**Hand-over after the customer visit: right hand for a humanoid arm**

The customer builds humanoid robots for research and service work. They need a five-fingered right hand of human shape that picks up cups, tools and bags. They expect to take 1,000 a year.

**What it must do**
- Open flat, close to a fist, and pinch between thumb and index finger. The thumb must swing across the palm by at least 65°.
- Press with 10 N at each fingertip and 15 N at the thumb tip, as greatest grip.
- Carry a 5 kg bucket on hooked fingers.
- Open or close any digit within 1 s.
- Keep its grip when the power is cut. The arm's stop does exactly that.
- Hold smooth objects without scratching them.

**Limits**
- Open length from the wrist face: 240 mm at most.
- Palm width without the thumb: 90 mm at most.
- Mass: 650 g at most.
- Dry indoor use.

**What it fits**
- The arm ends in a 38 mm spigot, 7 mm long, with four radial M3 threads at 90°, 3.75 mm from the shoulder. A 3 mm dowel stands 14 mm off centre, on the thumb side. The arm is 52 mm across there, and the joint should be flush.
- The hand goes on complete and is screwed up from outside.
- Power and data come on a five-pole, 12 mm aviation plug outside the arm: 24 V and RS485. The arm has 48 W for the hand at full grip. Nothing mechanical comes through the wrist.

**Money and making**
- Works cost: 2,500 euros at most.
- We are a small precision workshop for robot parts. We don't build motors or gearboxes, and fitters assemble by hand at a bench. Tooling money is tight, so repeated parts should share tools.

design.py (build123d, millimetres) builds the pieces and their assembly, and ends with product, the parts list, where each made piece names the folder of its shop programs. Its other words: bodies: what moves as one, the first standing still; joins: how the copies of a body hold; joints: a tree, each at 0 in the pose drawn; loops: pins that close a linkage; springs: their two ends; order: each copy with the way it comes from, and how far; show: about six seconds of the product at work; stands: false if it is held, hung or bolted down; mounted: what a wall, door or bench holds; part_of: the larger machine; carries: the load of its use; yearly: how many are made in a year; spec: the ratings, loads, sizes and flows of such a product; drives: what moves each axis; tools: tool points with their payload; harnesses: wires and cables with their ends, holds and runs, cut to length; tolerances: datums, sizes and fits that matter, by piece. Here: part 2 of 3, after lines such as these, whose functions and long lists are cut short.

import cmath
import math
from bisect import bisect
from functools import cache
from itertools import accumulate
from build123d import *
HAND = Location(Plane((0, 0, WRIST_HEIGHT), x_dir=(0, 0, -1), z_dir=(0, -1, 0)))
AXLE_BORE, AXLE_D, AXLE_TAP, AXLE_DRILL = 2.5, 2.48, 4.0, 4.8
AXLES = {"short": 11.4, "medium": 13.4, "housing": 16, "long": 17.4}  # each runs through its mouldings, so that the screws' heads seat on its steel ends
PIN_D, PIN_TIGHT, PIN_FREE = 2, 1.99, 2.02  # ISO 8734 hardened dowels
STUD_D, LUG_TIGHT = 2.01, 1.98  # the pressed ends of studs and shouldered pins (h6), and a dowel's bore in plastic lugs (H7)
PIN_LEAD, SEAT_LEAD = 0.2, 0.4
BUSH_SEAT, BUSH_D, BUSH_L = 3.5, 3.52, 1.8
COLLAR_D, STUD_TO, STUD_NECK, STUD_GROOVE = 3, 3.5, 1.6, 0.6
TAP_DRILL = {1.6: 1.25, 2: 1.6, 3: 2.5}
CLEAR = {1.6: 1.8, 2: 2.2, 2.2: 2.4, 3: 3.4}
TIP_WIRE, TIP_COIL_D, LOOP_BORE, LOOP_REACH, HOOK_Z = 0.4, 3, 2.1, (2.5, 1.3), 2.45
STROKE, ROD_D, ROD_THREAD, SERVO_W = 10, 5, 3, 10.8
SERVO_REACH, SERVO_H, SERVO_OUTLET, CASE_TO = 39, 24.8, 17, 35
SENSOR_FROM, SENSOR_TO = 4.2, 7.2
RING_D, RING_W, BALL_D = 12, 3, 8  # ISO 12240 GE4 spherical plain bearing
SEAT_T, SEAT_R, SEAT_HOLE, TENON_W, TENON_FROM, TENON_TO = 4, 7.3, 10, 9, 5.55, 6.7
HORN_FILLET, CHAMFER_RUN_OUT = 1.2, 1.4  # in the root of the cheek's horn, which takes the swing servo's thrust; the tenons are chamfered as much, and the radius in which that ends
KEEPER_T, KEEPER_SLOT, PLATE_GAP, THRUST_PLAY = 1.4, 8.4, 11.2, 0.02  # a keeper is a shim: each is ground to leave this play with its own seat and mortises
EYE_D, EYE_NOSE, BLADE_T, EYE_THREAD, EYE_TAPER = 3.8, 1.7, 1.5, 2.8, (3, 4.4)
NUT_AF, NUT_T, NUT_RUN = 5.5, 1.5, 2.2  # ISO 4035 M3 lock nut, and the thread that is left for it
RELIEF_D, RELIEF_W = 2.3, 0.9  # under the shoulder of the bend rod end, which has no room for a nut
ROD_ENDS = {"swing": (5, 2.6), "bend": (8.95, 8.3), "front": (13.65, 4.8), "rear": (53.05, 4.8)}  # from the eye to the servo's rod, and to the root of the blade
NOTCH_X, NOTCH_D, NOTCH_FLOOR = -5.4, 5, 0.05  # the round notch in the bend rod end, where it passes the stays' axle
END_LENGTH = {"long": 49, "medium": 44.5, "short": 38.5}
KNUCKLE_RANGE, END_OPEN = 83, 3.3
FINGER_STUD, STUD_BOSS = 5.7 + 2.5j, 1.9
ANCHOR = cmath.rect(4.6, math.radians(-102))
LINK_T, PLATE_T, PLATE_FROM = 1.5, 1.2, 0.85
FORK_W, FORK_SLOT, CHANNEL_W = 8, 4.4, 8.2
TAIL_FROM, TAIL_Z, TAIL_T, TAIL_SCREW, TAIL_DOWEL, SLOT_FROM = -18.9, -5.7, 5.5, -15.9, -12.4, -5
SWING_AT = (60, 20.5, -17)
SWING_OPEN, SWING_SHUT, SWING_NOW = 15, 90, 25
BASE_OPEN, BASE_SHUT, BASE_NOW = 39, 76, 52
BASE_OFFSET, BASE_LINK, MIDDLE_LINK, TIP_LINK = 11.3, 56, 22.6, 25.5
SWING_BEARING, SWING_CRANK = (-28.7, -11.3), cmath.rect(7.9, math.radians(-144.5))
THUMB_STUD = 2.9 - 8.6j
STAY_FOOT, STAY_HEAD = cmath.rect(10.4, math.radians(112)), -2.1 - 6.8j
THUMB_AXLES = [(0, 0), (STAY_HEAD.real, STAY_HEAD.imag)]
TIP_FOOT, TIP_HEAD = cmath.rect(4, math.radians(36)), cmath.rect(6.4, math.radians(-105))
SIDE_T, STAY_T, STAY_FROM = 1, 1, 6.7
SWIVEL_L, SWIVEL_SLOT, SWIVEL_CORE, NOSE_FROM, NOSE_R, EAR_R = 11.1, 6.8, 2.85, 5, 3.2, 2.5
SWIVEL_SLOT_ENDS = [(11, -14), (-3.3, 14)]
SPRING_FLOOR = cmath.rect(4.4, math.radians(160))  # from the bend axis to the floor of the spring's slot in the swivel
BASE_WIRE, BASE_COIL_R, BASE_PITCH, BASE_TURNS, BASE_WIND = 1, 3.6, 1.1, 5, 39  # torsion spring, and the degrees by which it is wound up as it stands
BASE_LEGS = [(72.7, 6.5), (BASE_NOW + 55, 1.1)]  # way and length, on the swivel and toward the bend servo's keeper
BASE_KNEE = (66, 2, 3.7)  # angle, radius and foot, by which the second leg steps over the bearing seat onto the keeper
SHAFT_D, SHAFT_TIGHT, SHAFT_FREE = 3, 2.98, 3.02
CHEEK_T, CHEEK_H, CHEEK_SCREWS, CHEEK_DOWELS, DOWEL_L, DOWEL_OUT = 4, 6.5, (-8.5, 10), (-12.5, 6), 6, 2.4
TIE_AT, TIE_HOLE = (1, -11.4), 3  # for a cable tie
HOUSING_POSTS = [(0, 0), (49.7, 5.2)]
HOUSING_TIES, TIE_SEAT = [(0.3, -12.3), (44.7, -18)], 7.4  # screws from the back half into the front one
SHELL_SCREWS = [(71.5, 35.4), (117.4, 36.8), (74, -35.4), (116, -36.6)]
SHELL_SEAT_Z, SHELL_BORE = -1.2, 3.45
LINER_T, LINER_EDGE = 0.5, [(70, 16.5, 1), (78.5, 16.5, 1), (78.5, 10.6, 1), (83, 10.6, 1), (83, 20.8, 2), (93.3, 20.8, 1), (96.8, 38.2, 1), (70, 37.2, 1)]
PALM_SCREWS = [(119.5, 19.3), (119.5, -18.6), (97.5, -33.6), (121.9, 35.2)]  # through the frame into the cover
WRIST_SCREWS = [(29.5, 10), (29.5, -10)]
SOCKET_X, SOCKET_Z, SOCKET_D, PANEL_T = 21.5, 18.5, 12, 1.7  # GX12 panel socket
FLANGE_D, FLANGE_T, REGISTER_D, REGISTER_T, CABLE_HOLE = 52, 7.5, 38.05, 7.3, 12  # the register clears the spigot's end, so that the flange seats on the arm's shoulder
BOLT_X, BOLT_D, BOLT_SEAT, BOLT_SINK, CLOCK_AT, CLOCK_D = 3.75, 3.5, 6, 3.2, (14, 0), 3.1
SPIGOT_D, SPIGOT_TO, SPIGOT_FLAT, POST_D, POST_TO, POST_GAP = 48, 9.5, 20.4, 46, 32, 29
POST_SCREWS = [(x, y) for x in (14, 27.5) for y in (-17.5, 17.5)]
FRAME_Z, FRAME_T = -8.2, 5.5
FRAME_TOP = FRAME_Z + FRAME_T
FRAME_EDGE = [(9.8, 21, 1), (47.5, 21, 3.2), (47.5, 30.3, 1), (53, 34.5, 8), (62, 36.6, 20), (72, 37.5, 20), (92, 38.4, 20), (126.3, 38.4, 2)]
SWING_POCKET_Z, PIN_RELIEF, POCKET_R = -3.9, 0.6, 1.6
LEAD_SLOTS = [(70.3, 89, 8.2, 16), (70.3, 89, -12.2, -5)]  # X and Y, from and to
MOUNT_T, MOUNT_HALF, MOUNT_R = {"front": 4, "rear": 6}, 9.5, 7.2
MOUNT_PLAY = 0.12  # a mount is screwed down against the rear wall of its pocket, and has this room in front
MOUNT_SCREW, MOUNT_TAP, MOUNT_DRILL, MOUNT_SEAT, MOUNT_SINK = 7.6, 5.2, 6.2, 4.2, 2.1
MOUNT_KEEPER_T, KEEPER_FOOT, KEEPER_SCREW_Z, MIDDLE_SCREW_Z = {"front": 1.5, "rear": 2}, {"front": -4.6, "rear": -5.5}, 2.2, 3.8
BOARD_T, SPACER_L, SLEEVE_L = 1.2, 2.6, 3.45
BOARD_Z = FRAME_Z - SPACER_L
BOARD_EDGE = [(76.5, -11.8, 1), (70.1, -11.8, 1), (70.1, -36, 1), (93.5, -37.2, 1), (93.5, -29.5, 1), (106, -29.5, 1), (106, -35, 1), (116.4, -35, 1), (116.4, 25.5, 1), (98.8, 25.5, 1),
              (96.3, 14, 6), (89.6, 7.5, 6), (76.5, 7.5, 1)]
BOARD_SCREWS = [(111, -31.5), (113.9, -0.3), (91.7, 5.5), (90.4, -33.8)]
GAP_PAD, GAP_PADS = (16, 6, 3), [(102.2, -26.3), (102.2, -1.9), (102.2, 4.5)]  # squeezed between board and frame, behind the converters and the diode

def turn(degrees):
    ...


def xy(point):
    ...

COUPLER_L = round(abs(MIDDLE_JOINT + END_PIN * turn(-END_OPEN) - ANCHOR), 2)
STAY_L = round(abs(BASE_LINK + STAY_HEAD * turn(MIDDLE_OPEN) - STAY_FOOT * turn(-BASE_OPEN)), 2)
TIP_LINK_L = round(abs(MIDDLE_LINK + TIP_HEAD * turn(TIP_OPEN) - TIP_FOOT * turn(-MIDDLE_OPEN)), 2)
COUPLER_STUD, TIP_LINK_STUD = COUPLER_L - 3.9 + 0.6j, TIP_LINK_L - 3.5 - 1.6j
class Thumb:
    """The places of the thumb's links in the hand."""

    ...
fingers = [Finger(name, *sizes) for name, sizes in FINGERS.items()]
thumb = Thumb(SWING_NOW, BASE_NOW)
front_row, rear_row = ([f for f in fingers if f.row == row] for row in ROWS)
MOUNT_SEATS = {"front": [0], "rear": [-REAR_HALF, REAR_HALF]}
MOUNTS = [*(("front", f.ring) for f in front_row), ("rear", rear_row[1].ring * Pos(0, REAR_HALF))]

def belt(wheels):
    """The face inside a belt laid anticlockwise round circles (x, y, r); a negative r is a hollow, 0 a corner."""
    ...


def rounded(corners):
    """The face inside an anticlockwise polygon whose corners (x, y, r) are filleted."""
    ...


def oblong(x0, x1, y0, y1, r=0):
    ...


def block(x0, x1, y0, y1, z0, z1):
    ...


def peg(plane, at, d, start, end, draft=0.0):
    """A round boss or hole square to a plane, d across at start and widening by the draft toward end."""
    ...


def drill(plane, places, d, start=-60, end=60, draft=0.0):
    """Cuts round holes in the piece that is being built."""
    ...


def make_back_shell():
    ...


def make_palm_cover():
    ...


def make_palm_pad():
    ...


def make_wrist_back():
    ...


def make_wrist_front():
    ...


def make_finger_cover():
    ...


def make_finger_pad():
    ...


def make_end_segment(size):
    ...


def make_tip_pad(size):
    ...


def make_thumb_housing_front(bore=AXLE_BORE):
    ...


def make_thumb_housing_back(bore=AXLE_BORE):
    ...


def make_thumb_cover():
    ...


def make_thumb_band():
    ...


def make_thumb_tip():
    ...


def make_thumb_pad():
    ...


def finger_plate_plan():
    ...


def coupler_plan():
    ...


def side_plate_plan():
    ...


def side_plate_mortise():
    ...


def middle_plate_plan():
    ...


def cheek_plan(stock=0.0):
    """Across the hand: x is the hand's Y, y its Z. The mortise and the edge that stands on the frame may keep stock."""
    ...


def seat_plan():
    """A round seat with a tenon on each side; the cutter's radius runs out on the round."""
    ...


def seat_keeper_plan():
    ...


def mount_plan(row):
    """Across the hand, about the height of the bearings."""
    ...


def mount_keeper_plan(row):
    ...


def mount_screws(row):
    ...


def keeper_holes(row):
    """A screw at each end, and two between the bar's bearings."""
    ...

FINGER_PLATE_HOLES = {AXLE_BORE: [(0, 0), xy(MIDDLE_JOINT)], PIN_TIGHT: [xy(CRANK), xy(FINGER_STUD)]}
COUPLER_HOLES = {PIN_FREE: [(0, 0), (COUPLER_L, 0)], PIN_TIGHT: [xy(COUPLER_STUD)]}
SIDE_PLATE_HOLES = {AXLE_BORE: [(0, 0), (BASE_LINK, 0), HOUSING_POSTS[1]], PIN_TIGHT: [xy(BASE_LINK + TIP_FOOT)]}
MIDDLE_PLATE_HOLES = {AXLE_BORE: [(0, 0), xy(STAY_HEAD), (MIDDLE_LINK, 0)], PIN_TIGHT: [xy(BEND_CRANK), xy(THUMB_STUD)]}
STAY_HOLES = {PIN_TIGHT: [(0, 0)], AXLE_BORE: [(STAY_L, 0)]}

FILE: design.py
TIP_LINK_HOLES = {AXLE_BORE: [(0, 0)], PIN_FREE: [(TIP_LINK_L, 0)], PIN_TIGHT: [xy(TIP_LINK_STUD)]}


def flat_piece(plan, thickness, holes):
    with BuildPart() as piece:
        extrude(plan, thickness)
        for d, places in holes.items():
            with Locations(*places):
                Hole(d / 2)
    return piece.part


def make_finger_plate():
    return flat_piece(finger_plate_plan(), PLATE_T, FINGER_PLATE_HOLES)


def make_coupler():
    return flat_piece(coupler_plan(), LINK_T, COUPLER_HOLES)


def make_side_plate():
    return flat_piece(side_plate_plan() - side_plate_mortise(), SIDE_T, SIDE_PLATE_HOLES)


def make_middle_plate():
    return flat_piece(middle_plate_plan(), PLATE_T, MIDDLE_PLATE_HOLES)


def stay_plan():
    return belt([(0, 0, 2.1), (STAY_L, 0, 2.3)])


def make_stay():
    return flat_piece(stay_plan(), STAY_T, STAY_HOLES)


def tip_link_plan():
    return belt([(0, 0, 2.25), (*xy(TIP_LINK_STUD), 2), (TIP_LINK_L, 0, 2)])


def make_tip_link():
    return flat_piece(tip_link_plan(), LINK_T, TIP_LINK_HOLES)


def make_seat_keeper():
    return flat_piece(seat_keeper_plan(), KEEPER_T, {})


def make_liner():
    """Covers the frame and a lead in the thumb's hollow."""
    return flat_piece(rounded(LINER_EDGE), LINER_T, {})


def make_mount_keeper(row):
    return flat_piece(mount_keeper_plan(row), MOUNT_KEEPER_T[row], {1.6: keeper_holes(row)})


CHEEK_EDGE = Plane((0, FRAME_Z, CHEEK_T / 2), x_dir=(1, 0, 0), z_dir=(0, -1, 0))


def make_cheek():
    with BuildPart() as cheek:
        extrude(cheek_plan(), CHEEK_T)
        drill(Plane.XY, [SWING_AT[1:]], SHAFT_FREE)
        drill(Plane.XY, [TIE_AT], TIE_HOLE)
        drill(CHEEK_EDGE, [(y, 0) for y in CHEEK_SCREWS], CLEAR[2])
        drill(CHEEK_EDGE, [(y, 0) for y in CHEEK_DOWELS], PIN_TIGHT)
    return cheek.part


# ---------------------------------------------------------------- milled and turned pieces

BOLT_WAYS = [xy(turn(90 * k)) for k in range(4)]


def make_wrist_base():
    """Along z, which is the hand's X; x and y are the hand's Y and Z."""
    with BuildPart() as base:
        with BuildSketch(Plane.XZ):
            Polygon((CABLE_HOLE / 2, REGISTER_T), (REGISTER_D / 2, REGISTER_T), (REGISTER_D / 2, 0.5), (REGISTER_D / 2 + 0.5, 0), (FLANGE_D / 2 - 0.5, 0), (FLANGE_D / 2, 0.5),
                    (FLANGE_D / 2, FLANGE_T), (SPIGOT_D / 2, FLANGE_T), (SPIGOT_D / 2, SPIGOT_TO - 0.5), (SPIGOT_D / 2 - 0.5, SPIGOT_TO), (CABLE_HOLE / 2, SPIGOT_TO), align=None)
        revolve(axis=Axis.Z)
        add(block(-FLANGE_D, FLANGE_D, SPIGOT_FLAT, FLANGE_D, FLANGE_T, POST_TO), mode=Mode.SUBTRACT)  # flat under the socket's dish
        with BuildSketch(Plane.XY.offset(SPIGOT_TO)):  # two posts for the frame
            Circle(POST_D / 2)
            with Locations((0, FRAME_Z - POST_D / 2)):
                Rectangle(POST_D, POST_D, mode=Mode.INTERSECT)
            Rectangle(POST_GAP, 2 * POST_D, mode=Mode.SUBTRACT)
        extrude(amount=POST_TO - SPIGOT_TO)
        for out in BOLT_WAYS:
            radial = Plane((0, 0, BOLT_X), z_dir=out)
            drill(radial, [(0, 0)], BOLT_D, 0, FLANGE_D)
            drill(radial, [(0, 0)], BOLT_SEAT, FLANGE_D / 2 - BOLT_SINK, FLANGE_D)
        drill(Plane.XY, [CLOCK_AT], CLOCK_D)
        drill(Plane.XZ, [(y, x) for x, y in POST_SCREWS], 3, 0, POST_D)
    return base.part


def frame_plan():
    little_side, start = [(x, -y, r) for x, y, r in FRAME_EDGE], FRAME_EDGE[0][0]
    return rounded([*little_side, *FRAME_EDGE[::-1], (start, 6.5, 1), (29, 6.5, 4), (29, -6.5, 4), (start, -6.5, 1)])


def under_servo(f, start, end, near, far):
    """An outline under a servo of the front row: from its bearing forward, and from its rod toward its motor."""
    sides = sorted(y * math.copysign(1, -f.roll) for y in (near, far))
    return f.knuckle * oblong(f.bearing.real + start, f.bearing.real + end, *sides, POCKET_R)


def frame_pockets():
    """Name, plan and floor of each pocket in the back. The rear walls of the mounts' pockets take the servos' thrust."""
    pockets = [("a servo bed", under_servo(f, SENSOR_FROM - 0.9, CASE_TO + 2.9, -3, 6), TAIL_Z) for f in front_row]
    pockets += [("a bracket slot", f.knuckle * oblong(TAIL_FROM - 4.5, -6, -FORK_W / 2 - 0.03, FORK_W / 2 + 0.03, POCKET_R), TAIL_Z) for f in fingers]
    for row, place in MOUNTS:
        (x, y, z), half = place.position, MOUNT_SEATS[row][-1] + MOUNT_HALF + 4
        plan = oblong(x + RING_W / 2 - MOUNT_T[row], x + RING_W / 2 + MOUNT_PLAY, y - half, y + half, POCKET_R)
        pockets.append(("a mount's pocket", plan, z - MOUNT_R))
    return pockets


def frame_windows():
    """For the motors of the front row, and for their leads and plugs."""
    return [under_servo(f, SENSOR_TO - 0.6, CASE_TO + 1.8, 3.3, 19.5) for f in front_row] + [oblong(*slot, POCKET_R) for slot in LEAD_SLOTS]


def frame_hollows():
    """Plan and roof of each pocket in the palm side: for the swing servo, and for the pins of the board's sockets."""
    x, (y, _) = SWING_AT[0], SWING_BEARING
    swing = rounded([(x - 7.4, y - 4.2, 2.2), (x + 7.4, y - 4.2, 2.2), (x + 7.4, y + 5, 2.2), (x + 5.7, y + 9, 2.2), (x + 5.7, 29.5, 2.2), (x - 5.7, 29.5, 2.2),
                     (x - 5.7, y + 9, 2.2), (x - 7.4, y + 5, 2.2)])
    pins = rounded([(71, -34, 2), (81, -34, 2), (81, -29, 2), (88, -29, 2), (88, 5, 2), (71, 5, 2)])
    return [(swing, SWING_POCKET_Z), (pins, FRAME_Z + PIN_RELIEF)]


def plan_of(place):
    return place.position.X, place.position.Y


CHEEK_X = [SWING_AT[0] - PLATE_GAP / 2 - CHEEK_T, SWING_AT[0] + PLATE_GAP / 2]
CHEEK_HOLES, CHEEK_PINS = ([(x + CHEEK_T / 2, y) for x in CHEEK_X for y in row] for row in (CHEEK_SCREWS, CHEEK_DOWELS))
BRACKET_HOLES, BRACKET_PINS = ([plan_of(f.knuckle * Pos(x, 0)) for f in fingers] for x in (TAIL_SCREW, TAIL_DOWEL))
MOUNT_HOLES = [plan_of(place * Pos((RING_W - MOUNT_T[row]) / 2, y)) for row, place in MOUNTS for y in mount_screws(row)]
FRAME_TAPPED = {1.6: SHELL_SCREWS, 2: BOARD_SCREWS + CHEEK_HOLES}
FRAME_DRILLED = {CLEAR[2]: MOUNT_HOLES + PALM_SCREWS, CLEAR[2.2]: WRIST_SCREWS, CLEAR[3]: POST_SCREWS + BRACKET_HOLES}
FRAME_REAMED = CHEEK_PINS + BRACKET_PINS


def make_frame():
    with BuildPart() as frame:
        extrude(Pos(0, 0, FRAME_Z) * frame_plan(), FRAME_T)
        for _, plan, floor in frame_pockets():
            extrude(Pos(0, 0, floor) * plan, FRAME_T, mode=Mode.SUBTRACT)
        for plan, roof in frame_hollows():
            extrude(Pos(0, 0, roof) * plan, -FRAME_T, mode=Mode.SUBTRACT)
        for plan in frame_windows():
            extrude(plan, FRAME_Z, mode=Mode.SUBTRACT)
        for d, places in (*FRAME_TAPPED.items(), *FRAME_DRILLED.items(), (PIN_FREE, FRAME_REAMED)):
            drill(Plane.XY, places, d)
        drill(Plane.XY, MOUNT_HOLES, MOUNT_SEAT, FRAME_Z, FRAME_Z + MOUNT_SINK)
    return frame.part


def make_mount(row):
    """Holds the rear bearings of one or two finger servos. Along z, which is the hand's X, from their centres."""
    face, seats = RING_W / 2, [(y, 0) for y in MOUNT_SEATS[row]]
    feet = [(y, face - MOUNT_T[row] / 2) for y in mount_screws(row)]
    with BuildPart() as mount:
        extrude(Pos(0, 0, face) * mount_plan(row), -MOUNT_T[row])
        with Locations(*((y, z, face) for y, z in seats)):
            CounterBoreHole(SEAT_HOLE / 2, RING_D / 2, RING_W)
        drill(Plane.XY, seats, RING_D, face - SEAT_LEAD, face + 0.1, 45)
        drill(Plane.XY, keeper_holes(row), CLEAR[1.6])
        drill(Plane.XZ, feet, 2, MOUNT_R, MOUNT_R - MOUNT_TAP)
        drill(Plane.XZ, feet, TAP_DRILL[2], MOUNT_R, MOUNT_R - MOUNT_DRILL)
    return mount.part


def make_bearing_seat():
    with BuildPart() as seat:
        extrude(Pos(0, 0, RING_W / 2) * seat_plan(), -SEAT_T)
        with Locations((0, 0, RING_W / 2)):
            CounterBoreHole(SEAT_HOLE / 2, RING_D / 2, RING_W)
        drill(Plane.XY, [(0, 0)], RING_D, RING_W / 2 - SEAT_LEAD, RING_W / 2 + 0.1, 45)
        with BuildSketch(Plane.XY.offset(RING_W / 2 - SEAT_T)):
            with GridLocations(2 * TENON_TO, TENON_W + 2 * (CHAMFER_RUN_OUT - HORN_FILLET), 2, 2):
                SlotCenterToCenter(2 * (TENON_TO - TENON_FROM), 2 * CHAMFER_RUN_OUT)
        extrude(amount=HORN_FILLET + 0.1, taper=45, mode=Mode.SUBTRACT)
    return seat.part


def bracket_plan():
    top = TAIL_Z + TAIL_T
    return belt([(TAIL_FROM, TAIL_Z, 0), (-8, TAIL_Z, 0), (*xy(ANCHOR), 2.6), (0, 0, 3.1), (-6.5, top + 3.2, -3.2), (TAIL_FROM, top, 0)])


def make_bracket():
    with BuildPart() as bracket:
        extrude(Plane.XZ * bracket_plan(), FORK_W / 2, both=True)
        extrude(oblong(SLOT_FROM, 8, -FORK_SLOT / 2, FORK_SLOT / 2), 8, both=True, mode=Mode.SUBTRACT)
        drill(Plane.XZ, [(0, 0)], BUSH_SEAT)
        drill(Plane.XZ, [xy(ANCHOR)], PIN_TIGHT)
        drill(Plane.XY, [(TAIL_SCREW, 0)], 3)
        drill(Plane.XY, [(TAIL_DOWEL, 0)], PIN_TIGHT)
    return bracket.part


def swivel_hub_plan():
    """Seen along the swing axis: x, z."""
    return belt([(0, 0, SWIVEL_L / 2), (*xy(SWING_CRANK), 2.6)])


def swivel_nose_plan():
    half = SWIVEL_L / 2
    return belt([(0, -half, 0), (5, -half, 0), (BASE_OFFSET, 0, NOSE_R), (*xy(BASE_OFFSET + STAY_FOOT), EAR_R), (BASE_OFFSET + STAY_FOOT.real - EAR_R, half, 0), (0, half, 0)])


def swivel_slot_plan():
    """Room for the swing servo's rod."""
    return belt([(-14, -14, 0), (*SWIVEL_SLOT_ENDS[0], 0), (0, 0, -SWIVEL_CORE), (*SWIVEL_SLOT_ENDS[1], 0), (-14, 14, 0)])


def spring_slot_corners():
    """The floor of the slot in the nose comes first."""
    inward = SPRING_FLOOR / abs(SPRING_FLOOR)
    return [xy(BASE_OFFSET + SPRING_FLOOR + inward * p) for p in (-24j, 24j, 24j - 12, -24j - 12)]


def make_swivel():
    with BuildPart() as swivel:
        extrude(Plane.XZ * swivel_hub_plan(), SWIVEL_L / 2, both=True)
        extrude(swivel_nose_plan(), SWIVEL_L / 2, both=True)
        extrude(Plane.XZ * swivel_slot_plan(), SWIVEL_SLOT / 2, both=True, mode=Mode.SUBTRACT)
        extrude(rounded([(*p, 0) for p in spring_slot_corners()]), SWIVEL_L / 2 - BUSH_L, both=True, mode=Mode.SUBTRACT)
        drill(Plane.XZ, [(0, 0)], SHAFT_TIGHT)
        drill(Plane.XZ, [xy(SWING_CRANK)], PIN_TIGHT)
        drill(Plane.XY, [(BASE_OFFSET, 0)], BUSH_SEAT)
        drill(Plane.XY, [xy(BASE_OFFSET + STAY_FOOT)], AXLE_BORE)
    return swivel.part


def make_rod_end(kind):
    reach, blade = ROD_ENDS[kind]
    tail = -reach - EYE_THREAD
    if kind == "bend":
        neck = [(0, EYE_D), (0, RELIEF_D), (-RELIEF_W, RELIEF_D), (-RELIEF_W, ROD_THREAD)]
    else:
        neck = [(EYE_TAPER[1], EYE_D), (EYE_TAPER[0], ROD_THREAD)]
    with BuildPart() as eye:
        with BuildSketch():
            add(rounded([(tail, 0, 0), (EYE_D / 2, 0, 0), (EYE_D / 2, EYE_D / 2, EYE_NOSE), *((x - reach, d / 2, 0) for x, d in neck),
                         (tail + 0.3, ROD_THREAD / 2, 0), (tail, ROD_THREAD / 2 - 0.3, 0)]))
        revolve(axis=Axis.X)
        for side in (1, -1):
            extrude(Plane.XZ.offset(side * BLADE_T / 2) * oblong(-blade, 3, -3, 3), side * 3, mode=Mode.SUBTRACT)
        if kind == "bend":
            drill(Plane.XZ, [(NOTCH_X, NOTCH_FLOOR + NOTCH_D / 2)], NOTCH_D)
        drill(Plane.XZ, [(0, 0)], PIN_FREE)
    return eye.part


def make_axle(size):
    """A pivot pin, tapped M1.6 at both ends."""
    half = AXLES[size] / 2
    with BuildPart() as axle:
        Cylinder(AXLE_D / 2, 2 * half)
        chamfer(axle.edges().filter_by(GeomType.CIRCLE), PIN_LEAD)
        for side in (1, -1):
            drill(Plane.XY, [(0, 0)], 1.6, side * half, side * (half - AXLE_TAP))
            drill(Plane.XY, [(0, 0)], TAP_DRILL[1.6], side * half, side * (half - AXLE_DRILL))
    return axle.part


def shouldered_pin(d, shoulder, start, end):
    """A pin with a collar of the diameter d, against which two plates are pressed."""
    with BuildPart() as pin:
        add(peg(Plane.XY, (0, 0), STUD_D, start, end))
        chamfer(pin.edges().filter_by(GeomType.CIRCLE), PIN_LEAD)
        Cylinder(d / 2, 2 * shoulder)
    return pin.part


STUD_FROM = -PLATE_FROM - PLATE_T - PIN_LEAD
CROSS_PINS = {"stay": (STAY_FROM, STAY_FROM + STAY_T + PIN_LEAD), "tip link": (PLATE_GAP / 2, PLATE_GAP / 2 + SIDE_T + PIN_LEAD)}  # from the middle to a shoulder and to an end


def make_stud():
    """Spaces and clocks two crank plates; a spring hangs in its groove."""
    with BuildPart() as stud:
        add(shouldered_pin(COLLAR_D, PLATE_FROM, STUD_FROM, STUD_TO))
        with Locations((0, 0, HOOK_Z - STUD_GROOVE / 2)):
            add(tube(COLLAR_D, STUD_NECK, STUD_GROOVE), mode=Mode.SUBTRACT)
    return stud.part


def make_link_stud():
    """Pressed into a link until it is flush with the far face; the spring's other loop hangs in its groove."""
    with BuildPart() as stud:
        add(peg(Plane.XY, (0, 0), STUD_D, -LINK_T / 2, STUD_TO))
        chamfer(stud.edges().filter_by(GeomType.CIRCLE), PIN_LEAD)
        with Locations((0, 0, HOOK_Z - STUD_GROOVE / 2)):
            add(tube(COLLAR_D, STUD_NECK, STUD_GROOVE), mode=Mode.SUBTRACT)
    return stud.part


def make_cross_pin(kind):
    shoulder, end = CROSS_PINS[kind]
    return shouldered_pin(AXLE_D, shoulder, -end, end)


BASE_SWEEP = 360 * BASE_TURNS + (BASE_LEGS[1][0] - BASE_LEGS[0][0] - 180) % 360


def base_spring_path():
    """Leg, coils, leg, knee and foot, about the bend axis."""
    height = BASE_PITCH * BASE_SWEEP / 360
    coils = Edge.make_helix(BASE_PITCH, height, BASE_COIL_R).moved(Pos(0, 0, -height / 2) * Rot(0, 0, BASE_LEGS[0][0] + 90))
    tips = [coils @ k + Vector(*xy(length * turn(degrees))) for k, (degrees, length) in enumerate(BASE_LEGS)]
    (degrees, radius, foot), heading = BASE_KNEE, turn(BASE_LEGS[1][0])
    knee = Edge.make_tangent_arc(tips[1], xy(heading), tips[1] + Vector(*xy(1j * radius * heading * (turn(-degrees) - 1))))
    return Edge.make_line(tips[0], coils @ 0), coils, Edge.make_line(coils @ 1, tips[1]), knee, Edge.make_line(knee @ 1, knee @ 1 + (knee % 1) * foot)

def make_base_spring():
    first, coils, second, knee, foot = base_spring_path()
    with BuildPart() as spring:
        with BuildSketch(Plane.XZ), Locations((BASE_COIL_R, 0)):
            SlotCenterToCenter(2 * (coils @ 1).Z, BASE_WIRE + 0.02, rotation=90)
        revolve(axis=Axis.Z)
        add([peg(Plane(leg @ 0, z_dir=leg % 0), (0, 0), BASE_WIRE, 0, leg.length) for leg in (first, second, foot)])
        with BuildSketch(Plane(knee @ 0, z_dir=knee % 0)):
            Circle(BASE_WIRE / 2)
        sweep(path=knee)
    return spring.part


def tube(outside, bore, length):
    with BuildPart() as piece:
        with BuildSketch():
            Circle(outside / 2)
            Circle(bore / 2, mode=Mode.SUBTRACT)
        extrude(amount=length)
    return piece.part


SPACER, SLEEVE, BUSH = (3.8, 2.2, SPACER_L), (3.8, 2.6, SLEEVE_L), (BUSH_D, AXLE_BORE, BUSH_L)
ARBOR = (5.8, 2.6, 7.3)  # carries the torsion spring's coils


def make_arbor():
    return tube(*ARBOR)


def make_spacer():
    return tube(*SPACER)


def make_sleeve():
    return tube(*SLEEVE)


def make_bush():
    with BuildPart() as bush:
        add(tube(*BUSH))
        chamfer(bush.faces().sort_by(Axis.Z)[-1].outer_wire().edges(), PIN_LEAD)
    return bush.part


def make_board():
    """Its top, with the parts, faces the palm: y is the hand's -Y."""
    return flat_piece(rounded([(x, -y, r) for x, y, r in BOARD_EDGE[::-1]]), BOARD_T, {CLEAR[2]: [(x, -y) for x, y in BOARD_SCREWS]})


# ---------------------------------------------------------------- bought parts

def case_section(x, height, less=0.0):
    return Plane.YZ.offset(x) * oblong(less - SERVO_W / 2, SERVO_W / 2 - less, less - SERVO_W / 2, height - SERVO_W / 2 - less, 2.4 - less)


def servo_tail():
    """Force sensor, stud and the bearing's inner ring."""
    with BuildPart() as tail:
        with BuildSketch():
            Circle(BALL_D / 2 - 0.02)
            Rectangle(5, BALL_D, mode=Mode.INTERSECT)
            add(oblong(-3.5, SENSOR_FROM, -2.6, 2.6))
            split(bisect_by=Plane.XZ)
        revolve(axis=Axis.X)
        extrude(case_section(SENSOR_FROM, SERVO_W), SENSOR_TO - SENSOR_FROM)
    return tail.part


def make_servo():
    with BuildPart() as case:
        add(servo_tail())
        extrude(case_section(SENSOR_TO, SERVO_H), CASE_TO - SENSOR_TO)
        extrude(case_section(CASE_TO, SERVO_W, 1.2), SERVO_REACH - CASE_TO - 0.5)
        for k in range(5):  # cooling grooves
            extrude(case_section(17 + 2 * k, SERVO_H, -1) - case_section(17 + 2 * k, SERVO_H, 0.4), 0.8, mode=Mode.SUBTRACT)
        drill(Plane.YZ, [(0, 0)], ROD_D + 0.06, SERVO_REACH - 17.05, SERVO_REACH)
    return case.part


def make_tip_spring(length):
    """Along x between the centres of its loops."""
    loop_r = (LOOP_BORE + TIP_WIRE) / 2
    with BuildPart() as spring:
        add(peg(Plane.YZ, (0, 0), TIP_COIL_D, LOOP_REACH[0], length - LOOP_REACH[1]))
        drill(Plane.YZ, [(0, 0)], TIP_COIL_D - 2 * TIP_WIRE)
        for x, inward, reach in zip((0, length), (1, -1), LOOP_REACH):
            root = x + inward * (reach + 1.5 * TIP_WIRE)
            add(peg(Plane.XZ, (root, 0), TIP_WIRE, (TIP_WIRE - TIP_COIL_D) / 2, (TIP_COIL_D - TIP_WIRE) / 2))
            add(peg(Plane.YZ, (0, 0), 0.9 * TIP_WIRE, x + inward * loop_r, root))
            with Locations((x, 0)):
                Torus(loop_r, TIP_WIRE / 2, rotation=(0, 0, 90))
    return spring.part


def make_servo_rod():
    """Along x, back from its tapped end."""
    with BuildPart() as rod:
        add(peg(Plane.YZ, (0, 0), ROD_D, 0, -17))
        drill(Plane.YZ, [(0, 0)], ROD_THREAD, 0, -3)
    return rod.part


def make_servo_ring():
    with BuildPart() as outer:
        with BuildSketch():
            add(oblong(-RING_W / 2, RING_W / 2, 0, RING_D / 2 - 0.005, 0.3))
            Circle(BALL_D / 2, mode=Mode.SUBTRACT)
        revolve(axis=Axis.X)
    return outer.part


def screw(d, length, head_d, head_h, recess):
    with BuildPart() as piece:
        crown = 0.55 * head_h if recess != "hex" else 0.2
        point = 0.8 * d if recess == "tapping" else 0.12 * d
        revolve(Plane.XZ * rounded([(0, -length, 0), (max(d / 2 - point, 0.2), -length, 0), (d / 2, point - length, 0), (d / 2, 0, 0), (head_d / 2, 0, 0),
                                    (head_d / 2, head_h, crown), (0, head_h, 0)]), Axis.Z)
        with BuildSketch(Plane.XY.offset(head_h)):
            if recess == "hex":
                RegularPolygon({2: 0.75, 3: 1.25}[d], 6, major_radius=False)
            else:
                Rectangle(0.56 * head_d, 0.14 * head_d)
                Rectangle(0.14 * head_d, 0.56 * head_d)
        extrude(amount=-0.6 * head_h, mode=Mode.SUBTRACT)
    return piece.part


def dowel(d, length):
    with BuildPart() as pin:
        Cylinder(d / 2, length, align=(Align.CENTER, Align.CENTER, Align.MIN))
        chamfer(pin.edges().filter_by(GeomType.CIRCLE), d / 10)
    return pin.part


def make_gap_pad():
    with BuildPart() as pad:
        Box(*GAP_PAD, align=(Align.CENTER, Align.CENTER, Align.MIN))
    return pad.part


SOCKET_PINS = [xy(2.6 * turn(36 + 72 * k)) for k in range(5)]
SOCKET_BACK = -9.5


def make_socket():
    with BuildPart() as socket:
        add([peg(Plane.XY, (0, 0), SOCKET_D, -6.5, 7.5), peg(Plane.XY, (0, 0), 15, 0, 1.8)])
        drill(Plane.XY, [(0, 0)], 9.4, 0.5, 8)
        add([peg(Plane.XY, at, 1, SOCKET_BACK, 6) for at in SOCKET_PINS] + [block(4, 4.9, -0.7, 0.7, 0, 7.5)])
    return socket.part


def hex_nut(across, d, height):
    with BuildPart() as nut:
        with BuildSketch():
            RegularPolygon(across / 2, 6, major_radius=False)
            Circle(d / 2, mode=Mode.SUBTRACT)
        extrude(amount=height)
    return nut.part


def make_socket_nut():
    return hex_nut(15, SOCKET_D, -2.5)


# ---------------------------------------------------------------- places

ACROSS = Location(Plane.XZ)  # z of a flat piece or pin across a finger
ALONG = Location(Plane.YZ)  # z along the hand or a servo
FLIP = Rot(180, 0, 0)


def pair(place, gap, thickness):
    """Two flat pieces on the two sides of a gap."""
    return [place * Pos(0, 0, z) for z in (gap / 2, -gap / 2 - thickness)]


def heads(place, seat):
    """Two screws that face each other."""
    return [place * Pos(0, 0, seat), place * FLIP * Pos(0, 0, seat)]


def bushes(place, width):
    """Pressed into the two cheeks of a fork from outside."""
    return [place * side * Pos(0, 0, -width / 2) for side in (FLIP, Pos())]


def keeper_screws(row):
    return [place * ALONG * p for kind, place in MOUNTS if kind == row for p in up(keeper_holes(row), RING_W / 2 - MOUNT_T[row])]


def copies(piece, places):
    return [piece.moved(HAND * place) for place in places]


def down(places, z):
    return [Pos(x, y, z) for x, y in places]


def up(places, z):
    return [Pos(x, y, z) * FLIP for x, y in places]


def spot(place, *point):
    return list((HAND * place * Pos(*point or (0, 0, 0))).position)


def way(place, *direction):
    return [b - a for a, b in zip(spot(place), spot(place, *direction))]


finger_axles = [link * ACROSS for f in fingers for link in (f.first, f.end)]
posts = [thumb.base * Pos(*at) for at in HOUSING_POSTS]
thumb_axles = [thumb.middle * Pos(*at) for at in THUMB_AXLES]
finger_rods = [f.eye * Pos(-ROD_ENDS[f.row][0], 0) for f in fingers]
swing_rod, bend_rod = thumb.swing_eye * Pos(-ROD_ENDS["swing"][0], 0), thumb.bend_eye * Pos(-ROD_ENDS["bend"][0], 0)
swing_pin = thumb.swivel * ACROSS * Pos(*xy(SWING_CRANK))
base_spring = thumb.swivel * Pos(BASE_OFFSET, 0)

if __name__ == "__main__":
    servo, servo_rod, servo_ring = make_servo(), make_servo_rod(), make_servo_ring()
    ends = {size: [f.end for f in fingers if f.size == size] for size in END_LENGTH}
    assembly = Compound(children=[
        HAND * make_frame(),  # Frame-1
        HAND * ALONG * make_wrist_base(),  # Wrist base-1
        HAND * make_back_shell(),  # Back shell-1
        HAND * make_palm_cover(),  # Palm cover-1
        HAND * make_palm_pad(),  # Palm pad-1
        HAND * Pos(0, 0, FRAME_Z - LINER_T) * make_liner(),  # Palm liner-1
        HAND * make_wrist_back(),  # Wrist back cover-1
        HAND * make_wrist_front(),  # Wrist front cover-1
        HAND * MOUNTS[2][1] * ALONG * make_mount("rear"),  # Bearing bar-1
        HAND * MOUNTS[2][1] * ALONG * Pos(0, 0, RING_W / 2) * make_mount_keeper("rear"),  # Bar keeper-1
        *copies(make_mount("front"), [f.ring * ALONG for f in front_row]),  # Bearing block
        *copies(make_mount_keeper("front"), [f.ring * ALONG * Pos(0, 0, RING_W / 2) for f in front_row]),  # Block keeper
        HAND * Pos(0, 0, BOARD_Z) * FLIP * make_board(),  # Controller board-1
        *copies(make_gap_pad(), up(GAP_PADS, FRAME_Z)),  # Thermal pad
        HAND * Pos(SOCKET_X, 0, SOCKET_Z) * make_socket(),  # Socket-1
        HAND * Pos(SOCKET_X, 0, SOCKET_Z - PANEL_T) * make_socket_nut(),  # Socket nut-1
        *copies(servo, [f.case for f in fingers]),  # Finger servo
        *copies(servo_rod, finger_rods),  # Finger servo rod
        *copies(servo_ring, [f.ring for f in fingers]),  # Finger servo ring
        *copies(servo, [thumb.swing_servo, thumb.bend_servo]),  # Thumb servo
        *copies(servo_rod, [swing_rod, bend_rod]),  # Thumb servo rod
        *copies(servo_ring, [thumb.swing_seat, thumb.bend_seat]),  # Thumb servo ring
        *copies(make_rod_end("front"), [f.eye for f in front_row]),  # Front push rod
        *copies(make_rod_end("rear"), [f.eye for f in rear_row]),  # Rear push rod
        HAND * thumb.swing_eye * make_rod_end("swing"),  # Rod end-1
        HAND * thumb.bend_eye * make_rod_end("bend"),  # Bend rod end-1
        *copies(hex_nut(NUT_AF, ROD_THREAD, NUT_T), [rod * ALONG for rod in (*finger_rods, swing_rod)]),  # Lock nut
        *copies(make_bracket(), [f.knuckle for f in fingers]),  # Knuckle bracket
        *copies(make_finger_plate(), [p for f in fingers for p in pair(f.first * ACROSS, 2 * PLATE_FROM, PLATE_T)]),  # Finger plate
        *copies(make_coupler(), [f.coupler * ACROSS * Pos(0, 0, -LINK_T / 2) for f in fingers]),  # Coupling link
        *copies(make_finger_cover(), [f.first for f in fingers]),  # Finger cover
        *copies(make_finger_pad(), [f.first for f in fingers]),  # Finger pad
        *copies(make_end_segment("long"), ends["long"]),  # Long end segment
        *copies(make_end_segment("medium"), ends["medium"]),  # Medium end segment
        *copies(make_end_segment("short"), ends["short"]),  # Short end segment
        *copies(make_tip_pad("long"), ends["long"]),  # Long tip pad
        *copies(make_tip_pad("medium"), ends["medium"]),  # Medium tip pad
        *copies(make_tip_pad("short"), ends["short"]),  # Short tip pad
        *copies(make_cheek(), [Pos(x, 0, 0) * ALONG for x in CHEEK_X]),  # Swing cheek
        *copies(make_bearing_seat(), [seat * ALONG for seat in (thumb.swing_seat, thumb.bend_seat)]),  # Bearing seat
        *copies(make_seat_keeper(), [seat * ALONG * Pos(0, 0, RING_W / 2) for seat in (thumb.swing_seat, thumb.bend_seat)]),  # Seat keeper
        HAND * thumb.swivel * make_swivel(),  # Thumb swivel-1
        *copies(make_side_plate(), pair(thumb.base, PLATE_GAP, SIDE_T)),  # Thumb side plate
        *copies(make_stay(), pair(thumb.stay, 2 * STAY_FROM, STAY_T)),  # Thumb stay
        *copies(make_middle_plate(), pair(thumb.middle, 2 * PLATE_FROM, PLATE_T)),  # Thumb middle plate
        HAND * thumb.tip_link * Pos(0, 0, -LINK_T / 2) * make_tip_link(),  # Thumb tip link-1
        HAND * thumb.base * make_thumb_housing_front(),  # Thumb housing front-1
        HAND * thumb.base * make_thumb_housing_back(),  # Thumb housing back-1
        HAND * thumb.middle * make_thumb_cover(),  # Thumb cover-1
        HAND * thumb.middle * make_thumb_band(),  # Thumb band-1
        HAND * thumb.tip * make_thumb_tip(),  # Thumb end segment-1
        HAND * thumb.tip * make_thumb_pad(),  # Thumb tip pad-1
        *copies(make_axle("short"), finger_axles),  # Short axle
        HAND * thumb.tip * make_axle("medium"),  # Medium axle-1
        *copies(make_axle("housing"), posts),  # Housing axle
        *copies(make_axle("long"), thumb_axles),  # Long axle
        *copies(make_spacer(), down(BOARD_SCREWS, BOARD_Z)),  # Spacer
        *copies(make_sleeve(), pair(thumb.middle, PLATE_GAP - 2 * SLEEVE_L - 0.1, SLEEVE_L)),  # Sleeve
        *copies(dowel(PIN_D, 4), [eye * ACROSS * Pos(0, 0, -2) for eye in (*(f.eye for f in fingers), thumb.bend_eye)]),  # Crank pin
        *copies(dowel(PIN_D, FORK_W), [f.coupler * ACROSS * Pos(0, 0, -FORK_W / 2) for f in fingers]),  # Link pin
        *copies(dowel(PIN_D, FORK_W), [p * Pos(0, 0, -FORK_W / 2) for p in (*(f.coupler * ACROSS * Pos(COUPLER_L, 0) for f in fingers), thumb.tip * Pos(*xy(TIP_HEAD)))]),  # End pin
        *copies(make_stud(), [*(f.first * ACROSS * Pos(*xy(FINGER_STUD)) for f in fingers), thumb.middle * Pos(*xy(THUMB_STUD))]),  # Plate stud
        *copies(make_link_stud(), [*(f.coupler * ACROSS * Pos(*xy(COUPLER_STUD)) for f in fingers), thumb.tip_link * Pos(*xy(TIP_LINK_STUD))]),  # Link stud
        *copies(make_bush(), [p for f in fingers for p in bushes(f.knuckle * ACROSS, FORK_W)] + bushes(thumb.base, SWIVEL_L)),  # Bush
        HAND * fingers[0].spring * make_tip_spring(fingers[0].spring_l),  # Index spring-1
        HAND * fingers[1].spring * make_tip_spring(fingers[1].spring_l),  # Middle spring-1
        HAND * fingers[2].spring * make_tip_spring(fingers[2].spring_l),  # Ring spring-1
        HAND * fingers[3].spring * make_tip_spring(fingers[3].spring_l),  # Little spring-1
        HAND * thumb.spring * make_tip_spring(thumb.spring_l),  # Thumb tip spring-1
        HAND * base_spring * make_base_spring(),  # Thumb base spring-1
        HAND * base_spring * Pos(0, 0, -ARBOR[2] / 2) * make_arbor(),  # Arbor-1
        HAND * swing_pin * Pos(0, 0, -5) * dowel(PIN_D, 10),  # Swing pin-1
        HAND * thumb.tip_link * make_cross_pin("tip link"),  # Tip link pin-1
        HAND * thumb.stay * make_cross_pin("stay"),  # Stay pin-1
        HAND * thumb.swivel * ACROSS * Pos(0, 0, -10) * dowel(SHAFT_D, 20),  # Swing shaft-1
        *copies(dowel(PIN_D, DOWEL_L), down(BRACKET_PINS, TAIL_Z - DOWEL_OUT) + up(CHEEK_PINS, FRAME_Z + DOWEL_OUT)),  # Dowel
        *copies(screw(1.6, 3, 3.2, 1.3, "cross"), [p for place in finger_axles for p in heads(place, AXLES["short"] / 2)] + heads(thumb.tip, AXLES["medium"] / 2)),  # Axle screw
        *copies(screw(1.6, 3, 3.2, 1.3, "cross"), [p for place in posts for p in heads(place, AXLES["housing"] / 2)]
                + [p for place in thumb_axles for p in heads(place, AXLES["long"] / 2)]),  # Housing screw
        *copies(screw(1.6, 6, 3.2, 1.3, "cross"), keeper_screws("front")),  # Block keeper screw
        *copies(screw(1.6, 8, 3.2, 1.3, "cross"), keeper_screws("rear")),  # Bar keeper screw
        *copies(screw(1.7, 12, 3.2, 1.4, "tapping"), [thumb.base * p for p in up(HOUSING_TIES, -TIE_SEAT)]),  # Tie screw
        *copies(screw(1.6, 6, 3.2, 1.3, "cross"), down(SHELL_SCREWS, SHELL_SEAT_Z)),  # Shell screw
        *copies(screw(3, 8, 5.5, 3, "hex"), up(BRACKET_HOLES, FRAME_Z)),  # Bracket screw
        *copies(screw(2, 10, 4, 1.6, "tapping"), down(PALM_SCREWS, FRAME_TOP)),  # Palm screw
        *copies(screw(2, 6, 4, 1.6, "cross"), up(BOARD_SCREWS, BOARD_Z - BOARD_T)),  # Screw M2x6
        *copies(screw(2, 12, 3.8, 2, "hex"), up(CHEEK_HOLES, FRAME_Z - CHEEK_H)),  # Cheek screw
        *copies(screw(2, 6, 3.8, 2, "hex"), up(MOUNT_HOLES, FRAME_Z + MOUNT_SINK)),  # Mount screw
        *copies(screw(3, 10, 5.5, 3, "hex"), down(POST_SCREWS, FRAME_TOP)),  # Base screw
        *copies(screw(2.2, 13, 4.2, 1.8, "tapping"), up(WRIST_SCREWS, FRAME_Z - 1.5)),  # Wrist screw
    ])


# ---------------------------------------------------------------- product

def named(piece, *numbers):
    return [f"{piece}-{n}" for n in numbers]


def limits(low, high):
    return [math.floor(low * 10) / 10, math.ceil(high * 10) / 10]


def hinge(name, on, moves, place, axis, low, high):
    return {"name": name, "type": "hinge", "on": on, "moves": moves, "at": spot(place), "axis": way(place, *axis), "range": limits(low, high)}


def pivot(name, on, moves, place, axis):
    return {"name": name, "type": "hinge", "on": on, "moves": moves, "at": spot(place), "axis": way(place, *axis)}


def loop(a, b, place, axis):
    return {"between": [a, b], "at": spot(place), "axis": way(place, *axis)}


def put(names, place=None, direction=None, travel=30):
    step = {"put": [names] if isinstance(names, str) else names}
    return step | {"from": way(place, *direction), "travel": travel} if direction else step


def lay_in(group):
    """Back over the frame, and down into its pockets."""
    return {"put": [group], "path": [way(PALM, 0, 0, 18), way(PALM, 150, 0, 60)]}


def thread(d, start, end, male=False):
    return {"male": male, "d": d, "pitch": {1.6: 0.35, 2: 0.4, 3: 0.5, 12: 1}[d], "from": list(start), "to": list(end)}


PALM, X, Y, Z, BACK_X, BACK_Y, BACK_Z = Pos(), (1, 0, 0), (0, 1, 0), (0, 0, 1), (-1, 0, 0), (0, -1, 0), (0, 0, -1)
# Pivots are greased. Every machine screw, nut and rod end is set with removable threadlocker, which the joins leave out
# The sleeves and the arbor are free to turn on their axles
# Each running fit has 0.02 of play; the bushes are reamed again once pressed in
# Springs open every digit against its servo, which keeps its pivots on one flank whichever way the hand is turned:
# 1.7 to 4 N on a finger's link, 1.6 to 2.9 N on the thumb's, and 33 to 80 N mm at the thumb's base. The swing has no spring.
# Shut, a finger spring's loops bear 930 MPa and the torsion spring 900 MPa: under half of their wires' strength.
# The linkages take 9.6 to 9.75 of the servos' 10 mm. Five rod ends are set by half turns of 0.25, less than they have to spare, and locked by their nuts.
# The bend rod end is tightened on its shoulder; its blade is milled to a mark that is scribed with the blank tight in its own servo.
bodies, joins, joints, loops, springs, drives, tools, order = {"palm": ["Frame-1"]}, [], [], [], [], [], [], []


def servo_unit(name, on, drives_body, kind, k, rod_end, nuts, place, eye, travel):
    """A servo that rocks in its rear bearing, and whose rod end is pinned to a crank."""
    case, rod, outer = f"{kind} servo-{k}", f"{kind} servo rod-{k}", f"{kind} servo ring-{k}"
    bodies[f"{name} servo"], bodies[f"{name} rod"] = [case], [rod, rod_end, *nuts]
    joints.append(pivot(f"{name} servo rock", on, f"{name} servo", place, Y))  # a ball joint that works about one axis
    joints.append({"name": f"{name} stroke", "type": "slide", "on": f"{name} servo", "moves": f"{name} rod", "at": spot(place, CASE_TO, 0, 0), "axis": way(place, *X),
                   "range": limits(*travel)})
    loops.append(loop(f"{name} rod", drives_body, eye, Y))
    if nuts:
        order.append({"group": f"{name} rod end", "steps": [put(rod_end), put(nuts, place, BACK_X, 10)]})
    order.append({"group": f"{name} servo", "steps": [put([case, rod, outer]), put(f"@{name} rod end" if nuts else rod_end, place, X, 10)]})
    return [case, rod]


def tip_spring(copy, digit, plate_body, link_body):
    """Lists a digit's extension spring, and gives the step that hooks it over both studs while they lie open."""
    bodies[link_body].append(copy)
    springs.append({"copy": copy, "from": [plate_body, spot(digit.spring, -LOOP_BORE / 2, 0, 0)], "to": [link_body, spot(digit.spring, digit.spring_l + LOOP_BORE / 2, 0, 0)]})
    return put(copy, digit.spring, Z, 10)


for k, f in enumerate(fingers, 1):
    same, in_row = sum(other.size == f.size for other in fingers[:k]), sum(other.row == f.row for other in fingers[:k])
    segment, tip_pad = f"{f.size.title()} end segment-{same}", f"{f.size.title()} tip pad-{same}"
    plates, axles, liners = (named(piece, 2 * k - 1, 2 * k) for piece in ("Finger plate", "Short axle", "Bush"))
    screws = named("Axle screw", *range(4 * k - 3, 4 * k + 1))
    bracket, link, cover, pad = (f"{piece}-{k}" for piece in ("Knuckle bracket", "Coupling link", "Finger cover", "Finger pad"))
    crank_pin, link_pin, end_pin, stud, link_stud, tail_pin = (f"{piece}-{k}" for piece in ("Crank pin", "Link pin", "End pin", "Plate stud", "Link stud", "Dowel"))
    bodies |= {f"{f.name} first": [*plates, cover, pad, crank_pin, stud, *axles, *screws], f"{f.name} end": [segment, tip_pad, end_pin], f"{f.name} link": [link, link_stud]}
    joins += [[pin, plate, "press"] for pin in (crank_pin, stud) for plate in plates] + [[piece, bracket, "press"] for piece in (link_pin, tail_pin, *liners)]
    joins += [[link_stud, link, "press"], [end_pin, segment, "press"], [pad, cover, "glue"], [tip_pad, segment, "glue"]]
    joints += [hinge(f.name, "palm", f"{f.name} first", f.first, Y, -f.bend, KNUCKLE_RANGE - f.bend),
               hinge(f"{f.name} middle joint", f"{f.name} first", f"{f.name} end", f.end, Y, *(f.curl(a) - f.curl(f.bend) for a in (0, KNUCKLE_RANGE))),
               pivot(f"{f.name} link", "palm", f"{f.name} link", f.coupler, Y)]
    loops.append(loop(f"{f.name} link", f"{f.name} end", f.coupler * Pos(COUPLER_L, 0), Y))
    unit = servo_unit(f.name, "palm", f"{f.name} first", "Finger", k, f"{f.row.title()} push rod-{in_row}", named("Lock nut", k), f.servo, f.eye, f.travel)
    # 105 N working and 150 N at stall on a lever of 5 open, 7.35 at 46 degrees and 5.9 shut; the torques are the least from 24 to 68 degrees, where it grips
    drives.append({"joint": f.name, "by": unit, "rated": 0.71, "peak": 1.02, "speed": 110, "brake": True})  # no brake: the lead screw locks itself
    tools.append({"on": tip_pad, "at": spot(f.end, END_LENGTH[f.size] - 9, 0, -4.5), "payload_kg": 1})
    order.append({"group": f"{f.name} crank", "steps": [
        put(plates[1]), put([crank_pin, stud], f.first, BACK_Y), put(f"@{f.name} servo", f.first, BACK_Y), put(plates[0], f.first, BACK_Y)]})
    order.append({"group": f"{f.name} cover", "steps": [put(cover), put(pad, f.first, X, 40)]})
    order.append({"group": f"{f.name} tip", "steps": [put(segment), put(tip_pad, f.end, X, 50)]})
    order.append({"group": f"{f.name} link", "steps": [put(link), put(link_stud, f.first, BACK_Y)]})
    order.append({"group": f.name, "steps": [  # a slave pin, as long as the bracket is wide, holds the knuckle until its axle pushes it out
        put(bracket), put(liners[0], f.first, BACK_Y), put(liners[1], f.first, Y), put(tail_pin, PALM, BACK_Z),
        {"put": [f"@{f.name} crank"], "path": [way(f.first, -1, 0, 4), way(f.knuckle, 0, 0, 30)]}, put(f"@{f.name} link", f.first, X, 40), put(link_pin, f.first, Y),
        tip_spring(f"{f.name.title()} spring-1", f, f"{f.name} first", f"{f.name} link"), put(f"@{f.name} cover", f.first, X, 50),
        put(axles[0], f.first, Y), put(f"@{f.name} tip", f.first, X), put(axles[1], f.first, Y), put(end_pin, f.first, BACK_Y),
        put(screws[::2], f.first, BACK_Y), put(screws[1::2], f.first, Y)]})

thumb_open, thumb_shut = Thumb(SWING_OPEN, BASE_OPEN), Thumb(SWING_SHUT, BASE_SHUT)


def thumb_span(size):
    return [getattr(end, size) - getattr(thumb, size) for end in (thumb_open, thumb_shut)]


bodies |= {
    "thumb swivel": ["Thumb swivel-1", "Swing shaft-1", "Swing pin-1", *named("Bush", 9, 10), "Thumb base spring-1", "Arbor-1"],
    "thumb base": [*named("Thumb side plate", 1, 2), "Thumb housing front-1", "Thumb housing back-1", "Bearing seat-2", "Seat keeper-2", "Thumb servo ring-2", "Tip link pin-1",
                   *named("Housing axle", 1, 2), *named("Tie screw", 1, 2), *named("Housing screw", 1, 2, 3, 4)],
    "thumb middle": [*named("Thumb middle plate", 1, 2), "Thumb cover-1", "Thumb band-1", "Crank pin-5", *named("Long axle", 1, 2), "Medium axle-1", *named("Sleeve", 1, 2),
                     "Plate stud-5", *named("Axle screw", 17, 18), *named("Housing screw", 5, 6, 7, 8)],
    "thumb end": ["Thumb end segment-1", "Thumb tip pad-1", "End pin-5"],
    "thumb stays": [*named("Thumb stay", 1, 2), "Stay pin-1"],
    "thumb tip link": ["Thumb tip link-1", "Link stud-5"]}
joins += [[pin, f"{plate}-{n}", "press"] for pin, plate in (("Crank pin-5", "Thumb middle plate"), ("Plate stud-5", "Thumb middle plate"), ("Tip link pin-1", "Thumb side plate"),
                                                           ("Stay pin-1", "Thumb stay")) for n in (1, 2)]
joins += [["Swing shaft-1", "Thumb swivel-1", "press"], ["Swing pin-1", "Thumb swivel-1", "press"], ["Link stud-5", "Thumb tip link-1", "press"],
          ["End pin-5", "Thumb end segment-1", "press"],
          *([bush, "Thumb swivel-1", "press"] for bush in named("Bush", 9, 10)), *([f"Dowel-{5 + k}", f"Swing cheek-{1 + k // 2}", "press"] for k in range(4)),
          ["Thumb band-1", "Thumb cover-1", "glue"], ["Thumb tip pad-1", "Thumb end segment-1", "glue"], ["Palm pad-1", "Palm cover-1", "glue"],
          ["Palm liner-1", "Frame-1", "glue"], *([pad, "Frame-1", "glue"] for pad in named("Thermal pad", 1, 2, 3))]
joints += [hinge("thumb swing", "palm", "thumb swivel", thumb.swivel, BACK_Y, SWING_OPEN - SWING_NOW, SWING_SHUT - SWING_NOW),
           hinge("thumb bend", "thumb swivel", "thumb base", thumb.base, Z, BASE_OPEN - BASE_NOW, BASE_SHUT - BASE_NOW),  # under 25 degrees of swing it lands on the palm's pad before the end
           hinge("thumb middle joint", "thumb base", "thumb middle", thumb.middle, Z, *thumb_span("middle_bend")),
           hinge("thumb end joint", "thumb middle", "thumb end", thumb.tip, Z, *thumb_span("tip_bend")),
           pivot("thumb stays", "thumb swivel", "thumb stays", thumb.stay, Z),
           pivot("thumb tip link", "thumb base", "thumb tip link", thumb.tip_link, Z)]
loops += [loop("thumb stays", "thumb middle", thumb_axles[1], Z), loop("thumb tip link", "thumb end", thumb.tip * Pos(*xy(TIP_HEAD)), Z)]
swing_unit = servo_unit("swing", "palm", "thumb swivel", "Thumb", 1, "Rod end-1", named("Lock nut", 5), thumb.swing_servo, thumb.swing_eye, thumb_span("swing_reach"))
bend_unit = servo_unit("bend", "thumb base", "thumb middle", "Thumb", 2, "Bend rod end-1", [], thumb.bend_servo, thumb.bend_eye, thumb_span("bend_reach"))
# 105 N working and 150 N at stall, on a lever of 6.1 to 7.9 to swing and of 17 (open) to 11.6 to bend; the torques are those at the means of 7.35 and 15.1
# At stall the pad gives 15 N open, 15.4 N in a pinch and 16 N shut
# No brakes: the lead screws lock themselves
drives += [{"joint": "thumb swing", "by": swing_unit, "rated": 0.77, "peak": 1.1, "speed": 100, "brake": True},
           {"joint": "thumb bend", "by": bend_unit, "rated": 1.58, "peak": 2.26, "speed": 48, "brake": True}]
tools.append({"on": "Thumb tip pad-1", "at": spot(thumb.tip, TIP_LINK - 9, 5.8, 0), "payload_kg": 1.5})

spring_legs = base_spring_path()[::4]
springs.append({"copy": "Thumb base spring-1", "from": ["thumb swivel", spot(base_spring, *spring_legs[0] @ 0)], "to": ["thumb base", spot(base_spring, *spring_legs[1] @ 1)]})

T = thumb.base
order += [
    {"group": "thumb cover", "steps": [put("Thumb cover-1"), put("Thumb band-1", thumb.middle, X)]},
    {"group": "thumb tip", "steps": [put("Thumb end segment-1"), put("Thumb tip pad-1", thumb.tip, X)]},
    {"group": "bend drive", "steps": [put("@bend servo"), put("Bearing seat-2", thumb.bend_seat, BACK_X), put("Seat keeper-2", thumb.bend_seat, Z)]},
    {"group": "swing drive", "steps": [put("@swing servo"), put("Bearing seat-1", thumb.swing_seat, BACK_X), put("Seat keeper-1", thumb.swing_seat, Z)]},
    {"group": "base spring", "steps": [put("Thumb base spring-1"), put("Arbor-1", T, Z)]},
    {"group": "tip link", "steps": [put("Thumb tip link-1"), put("Link stud-5", T, Z)]},
    {"group": "swivel", "steps": [put("Thumb swivel-1"), put("Bush-9", T, Z), put("Bush-10", T, BACK_Z), put("Swing shaft-1", PALM, BACK_X),
                                  put("@base spring", thumb.swivel, X), put("Housing axle-1", T, Z)]},
    {"group": "thumb crank", "steps": [put("Thumb middle plate-2"), put(["Crank pin-5", "Plate stud-5"], T, Z)]},
    *({"group": f"cheek {k}", "steps": [put(f"Swing cheek-{k}"), put(named("Dowel", 2 * k + 3, 2 * k + 4), PALM, Z)]} for k in (1, 2)),
    {"group": "thumb", "steps": [  # stacked from one side, on its own axles
        put("Thumb side plate-2"), put(["Tip link pin-1", "Long axle-1", "Housing axle-2"], T, Z), put("Sleeve-2", T, Z), put("@thumb crank", T, Z), put("Long axle-2", T, Z),
        put("@bend drive", T, Z), put("@tip link", T, Z), put("Thumb middle plate-1", T, Z), put("Sleeve-1", T, Z),
        tip_spring("Thumb tip spring-1", thumb, "thumb middle", "thumb tip link"), put("@swivel", T, Z), put("Thumb side plate-1", T, Z),
        put("Stay pin-1", T, Z), put("Thumb stay-1", T, Z), put("Thumb stay-2", T, BACK_Z),
        put("@thumb cover", thumb.middle, X, 45), put("@thumb tip", thumb.middle, X), put("Medium axle-1", T, Z), put("End pin-5", T, Z),
        put(["Axle screw-17", *named("Housing screw", 5, 7)], T, Z), put(["Axle screw-18", *named("Housing screw", 6, 8)], T, BACK_Z),
        put("Thumb housing back-1", T, BACK_Z), put("Thumb housing front-1", T, Z),
        put(named("Housing screw", 1, 3), T, Z), put(named("Housing screw", 2, 4) + named("Tie screw", 1, 2), T, BACK_Z),
        put("@swing drive", thumb.swing_servo, BACK_X), put("Swing pin-1", PALM, BACK_X), put("@cheek 1", PALM, BACK_X), put("@cheek 2", PALM, X)]},
    # Each bearing is led into its seat on the bench, one at a time; the mounts then drop into the frame's pockets
    *({"group": f"{f.name} drive", "steps": [
        put(f"@{f.name}"), put(f"Bearing block-{k}", PALM, BACK_X, 12), put(f"Block keeper-{k}", PALM, Z), put(named("Block keeper screw", 2 * k - 1, 2 * k), PALM, BACK_X)]}
      for k, f in enumerate(front_row, 1)),
    {"group": "rear drives", "steps": [
        put("Bearing bar-1"), *(put(f"@{f.name}", PALM, X, 150) for f in rear_row[::-1]), put("Bar keeper-1", PALM, Z), put(named("Bar keeper screw", 1, 2, 3, 4), PALM, BACK_X)]},
    put("Frame-1"), lay_in("@index drive"), lay_in("@little drive"), put(named("Bracket screw", 1, 4) + named("Mount screw", 1, 2, 3, 4), PALM, BACK_Z),
    lay_in("@rear drives"), put(named("Bracket screw", 2, 3) + named("Mount screw", 5, 6), PALM, BACK_Z), put("Palm liner-1", PALM, BACK_Z),
    put("@thumb", PALM, BACK_Z, 50), put(named("Cheek screw", 1, 2, 3, 4), PALM, BACK_Z),
    put(named("Thermal pad", 1, 2, 3), PALM, BACK_Z, 8),
    put(named("Spacer", 1, 2, 3, 4), PALM, BACK_Z, 8), put("Controller board-1", PALM, BACK_Z), put(named("Screw M2x6", 1, 2, 3, 4), PALM, BACK_Z, 8),
    put("Wrist base-1", PALM, BACK_X), put(named("Base screw", 1, 2, 3, 4), PALM, Z),
    {"group": "wrist cover", "steps": [put("Wrist back cover-1"), put("Socket-1", PALM, Z), put("Socket nut-1", PALM, BACK_Z)]},
    {"group": "palm cover", "steps": [put("Palm cover-1"), put("Palm pad-1", PALM, BACK_Z)]},
    put("@wrist cover", PALM, Z, 40), {"put": ["@palm cover"], "path": [way(PALM, 0, 0, -10), way(PALM, 6, -4, -18)]},
    put(named("Palm screw", 1, 2, 3, 4), PALM, Z),
    put("Wrist front cover-1", PALM, BACK_Z, 40), put(named("Wrist screw", 1, 2), PALM, BACK_Z), put("Back shell-1", PALM, Z), put(named("Shell screw", 1, 2, 3, 4), PALM, Z)]

WHITE = "#f4f4f2 plastic"
made = {
    ("PC-ABS", WHITE): ["Back shell", "Palm cover", "Wrist back cover", "Wrist front cover", "Finger cover", "Thumb cover"],
    ("PC-ABS", "#1d2022 plastic"): ["Thumb housing front", "Thumb housing back"],
    ("PBT-GF30", WHITE): ["Long end segment", "Medium end segment", "Short end segment", "Thumb end segment"],
    ("ABS", WHITE): ["Palm liner"],
    ("rubber NBR", "black rubber"): ["Palm pad", "Finger pad", "Long tip pad", "Medium tip pad", "Short tip pad", "Thumb band", "Thumb tip pad"],
    ("aluminium 7075-T6", "aluminium"): ["Frame", "Bearing bar", "Bearing block", "Knuckle bracket", "Bearing seat"],
    ("aluminium 7075-T6", "#f4f4f2 paint"): ["Wrist base"],
    ("aluminium 7075-T6", "dark grey aluminium"): ["Swing cheek", "Thumb swivel"],
    ("stainless spring steel 301", "stainless steel"): ["Finger plate", "Thumb middle plate", "Thumb base spring"],
    ("stainless spring steel 301", "blackened steel"): ["Thumb side plate", "Thumb stay"],
    ("stainless steel 304", "stainless steel"): ["Bar keeper", "Block keeper", "Seat keeper"],
    ("stainless steel 303", "stainless steel"): ["Plate stud", "Link stud"],
    ("nickel silver", "nickel"): ["Front push rod", "Rear push rod", "Rod end", "Bend rod end", "Coupling link", "Thumb tip link"],
    ("phosphor bronze", "bronze"): ["Bush"],
    ("stainless steel 420", "stainless steel"): ["Short axle", "Medium axle", "Housing axle", "Long axle", "Stay pin", "Tip link pin"],
    ("brass C360", "brass"): ["Spacer", "Sleeve", "Arbor"],
    ("FR4", "green"): ["Controller board"]}
pieces = {name: {"folder": name.lower().replace(" ", "_"), "material": material, "finish": finish} for (material, finish), names in made.items() for name in names}
pieces["Frame"]["threads"] = [thread(d, (x, y, FRAME_TOP), (x, y, FRAME_Z)) for d, places in FRAME_TAPPED.items() for x, y in places]

for name, kind in (("Rod end", "swing"), ("Bend rod end", "bend"), ("Front push rod", "front"), ("Rear push rod", "rear")):
    reach = ROD_ENDS[kind][0]
    pieces[name]["threads"] = [thread(ROD_THREAD, ((-RELIEF_W if kind == "bend" else NUT_RUN) - reach, 0, 0), (-reach - EYE_THREAD, 0, 0), True)]
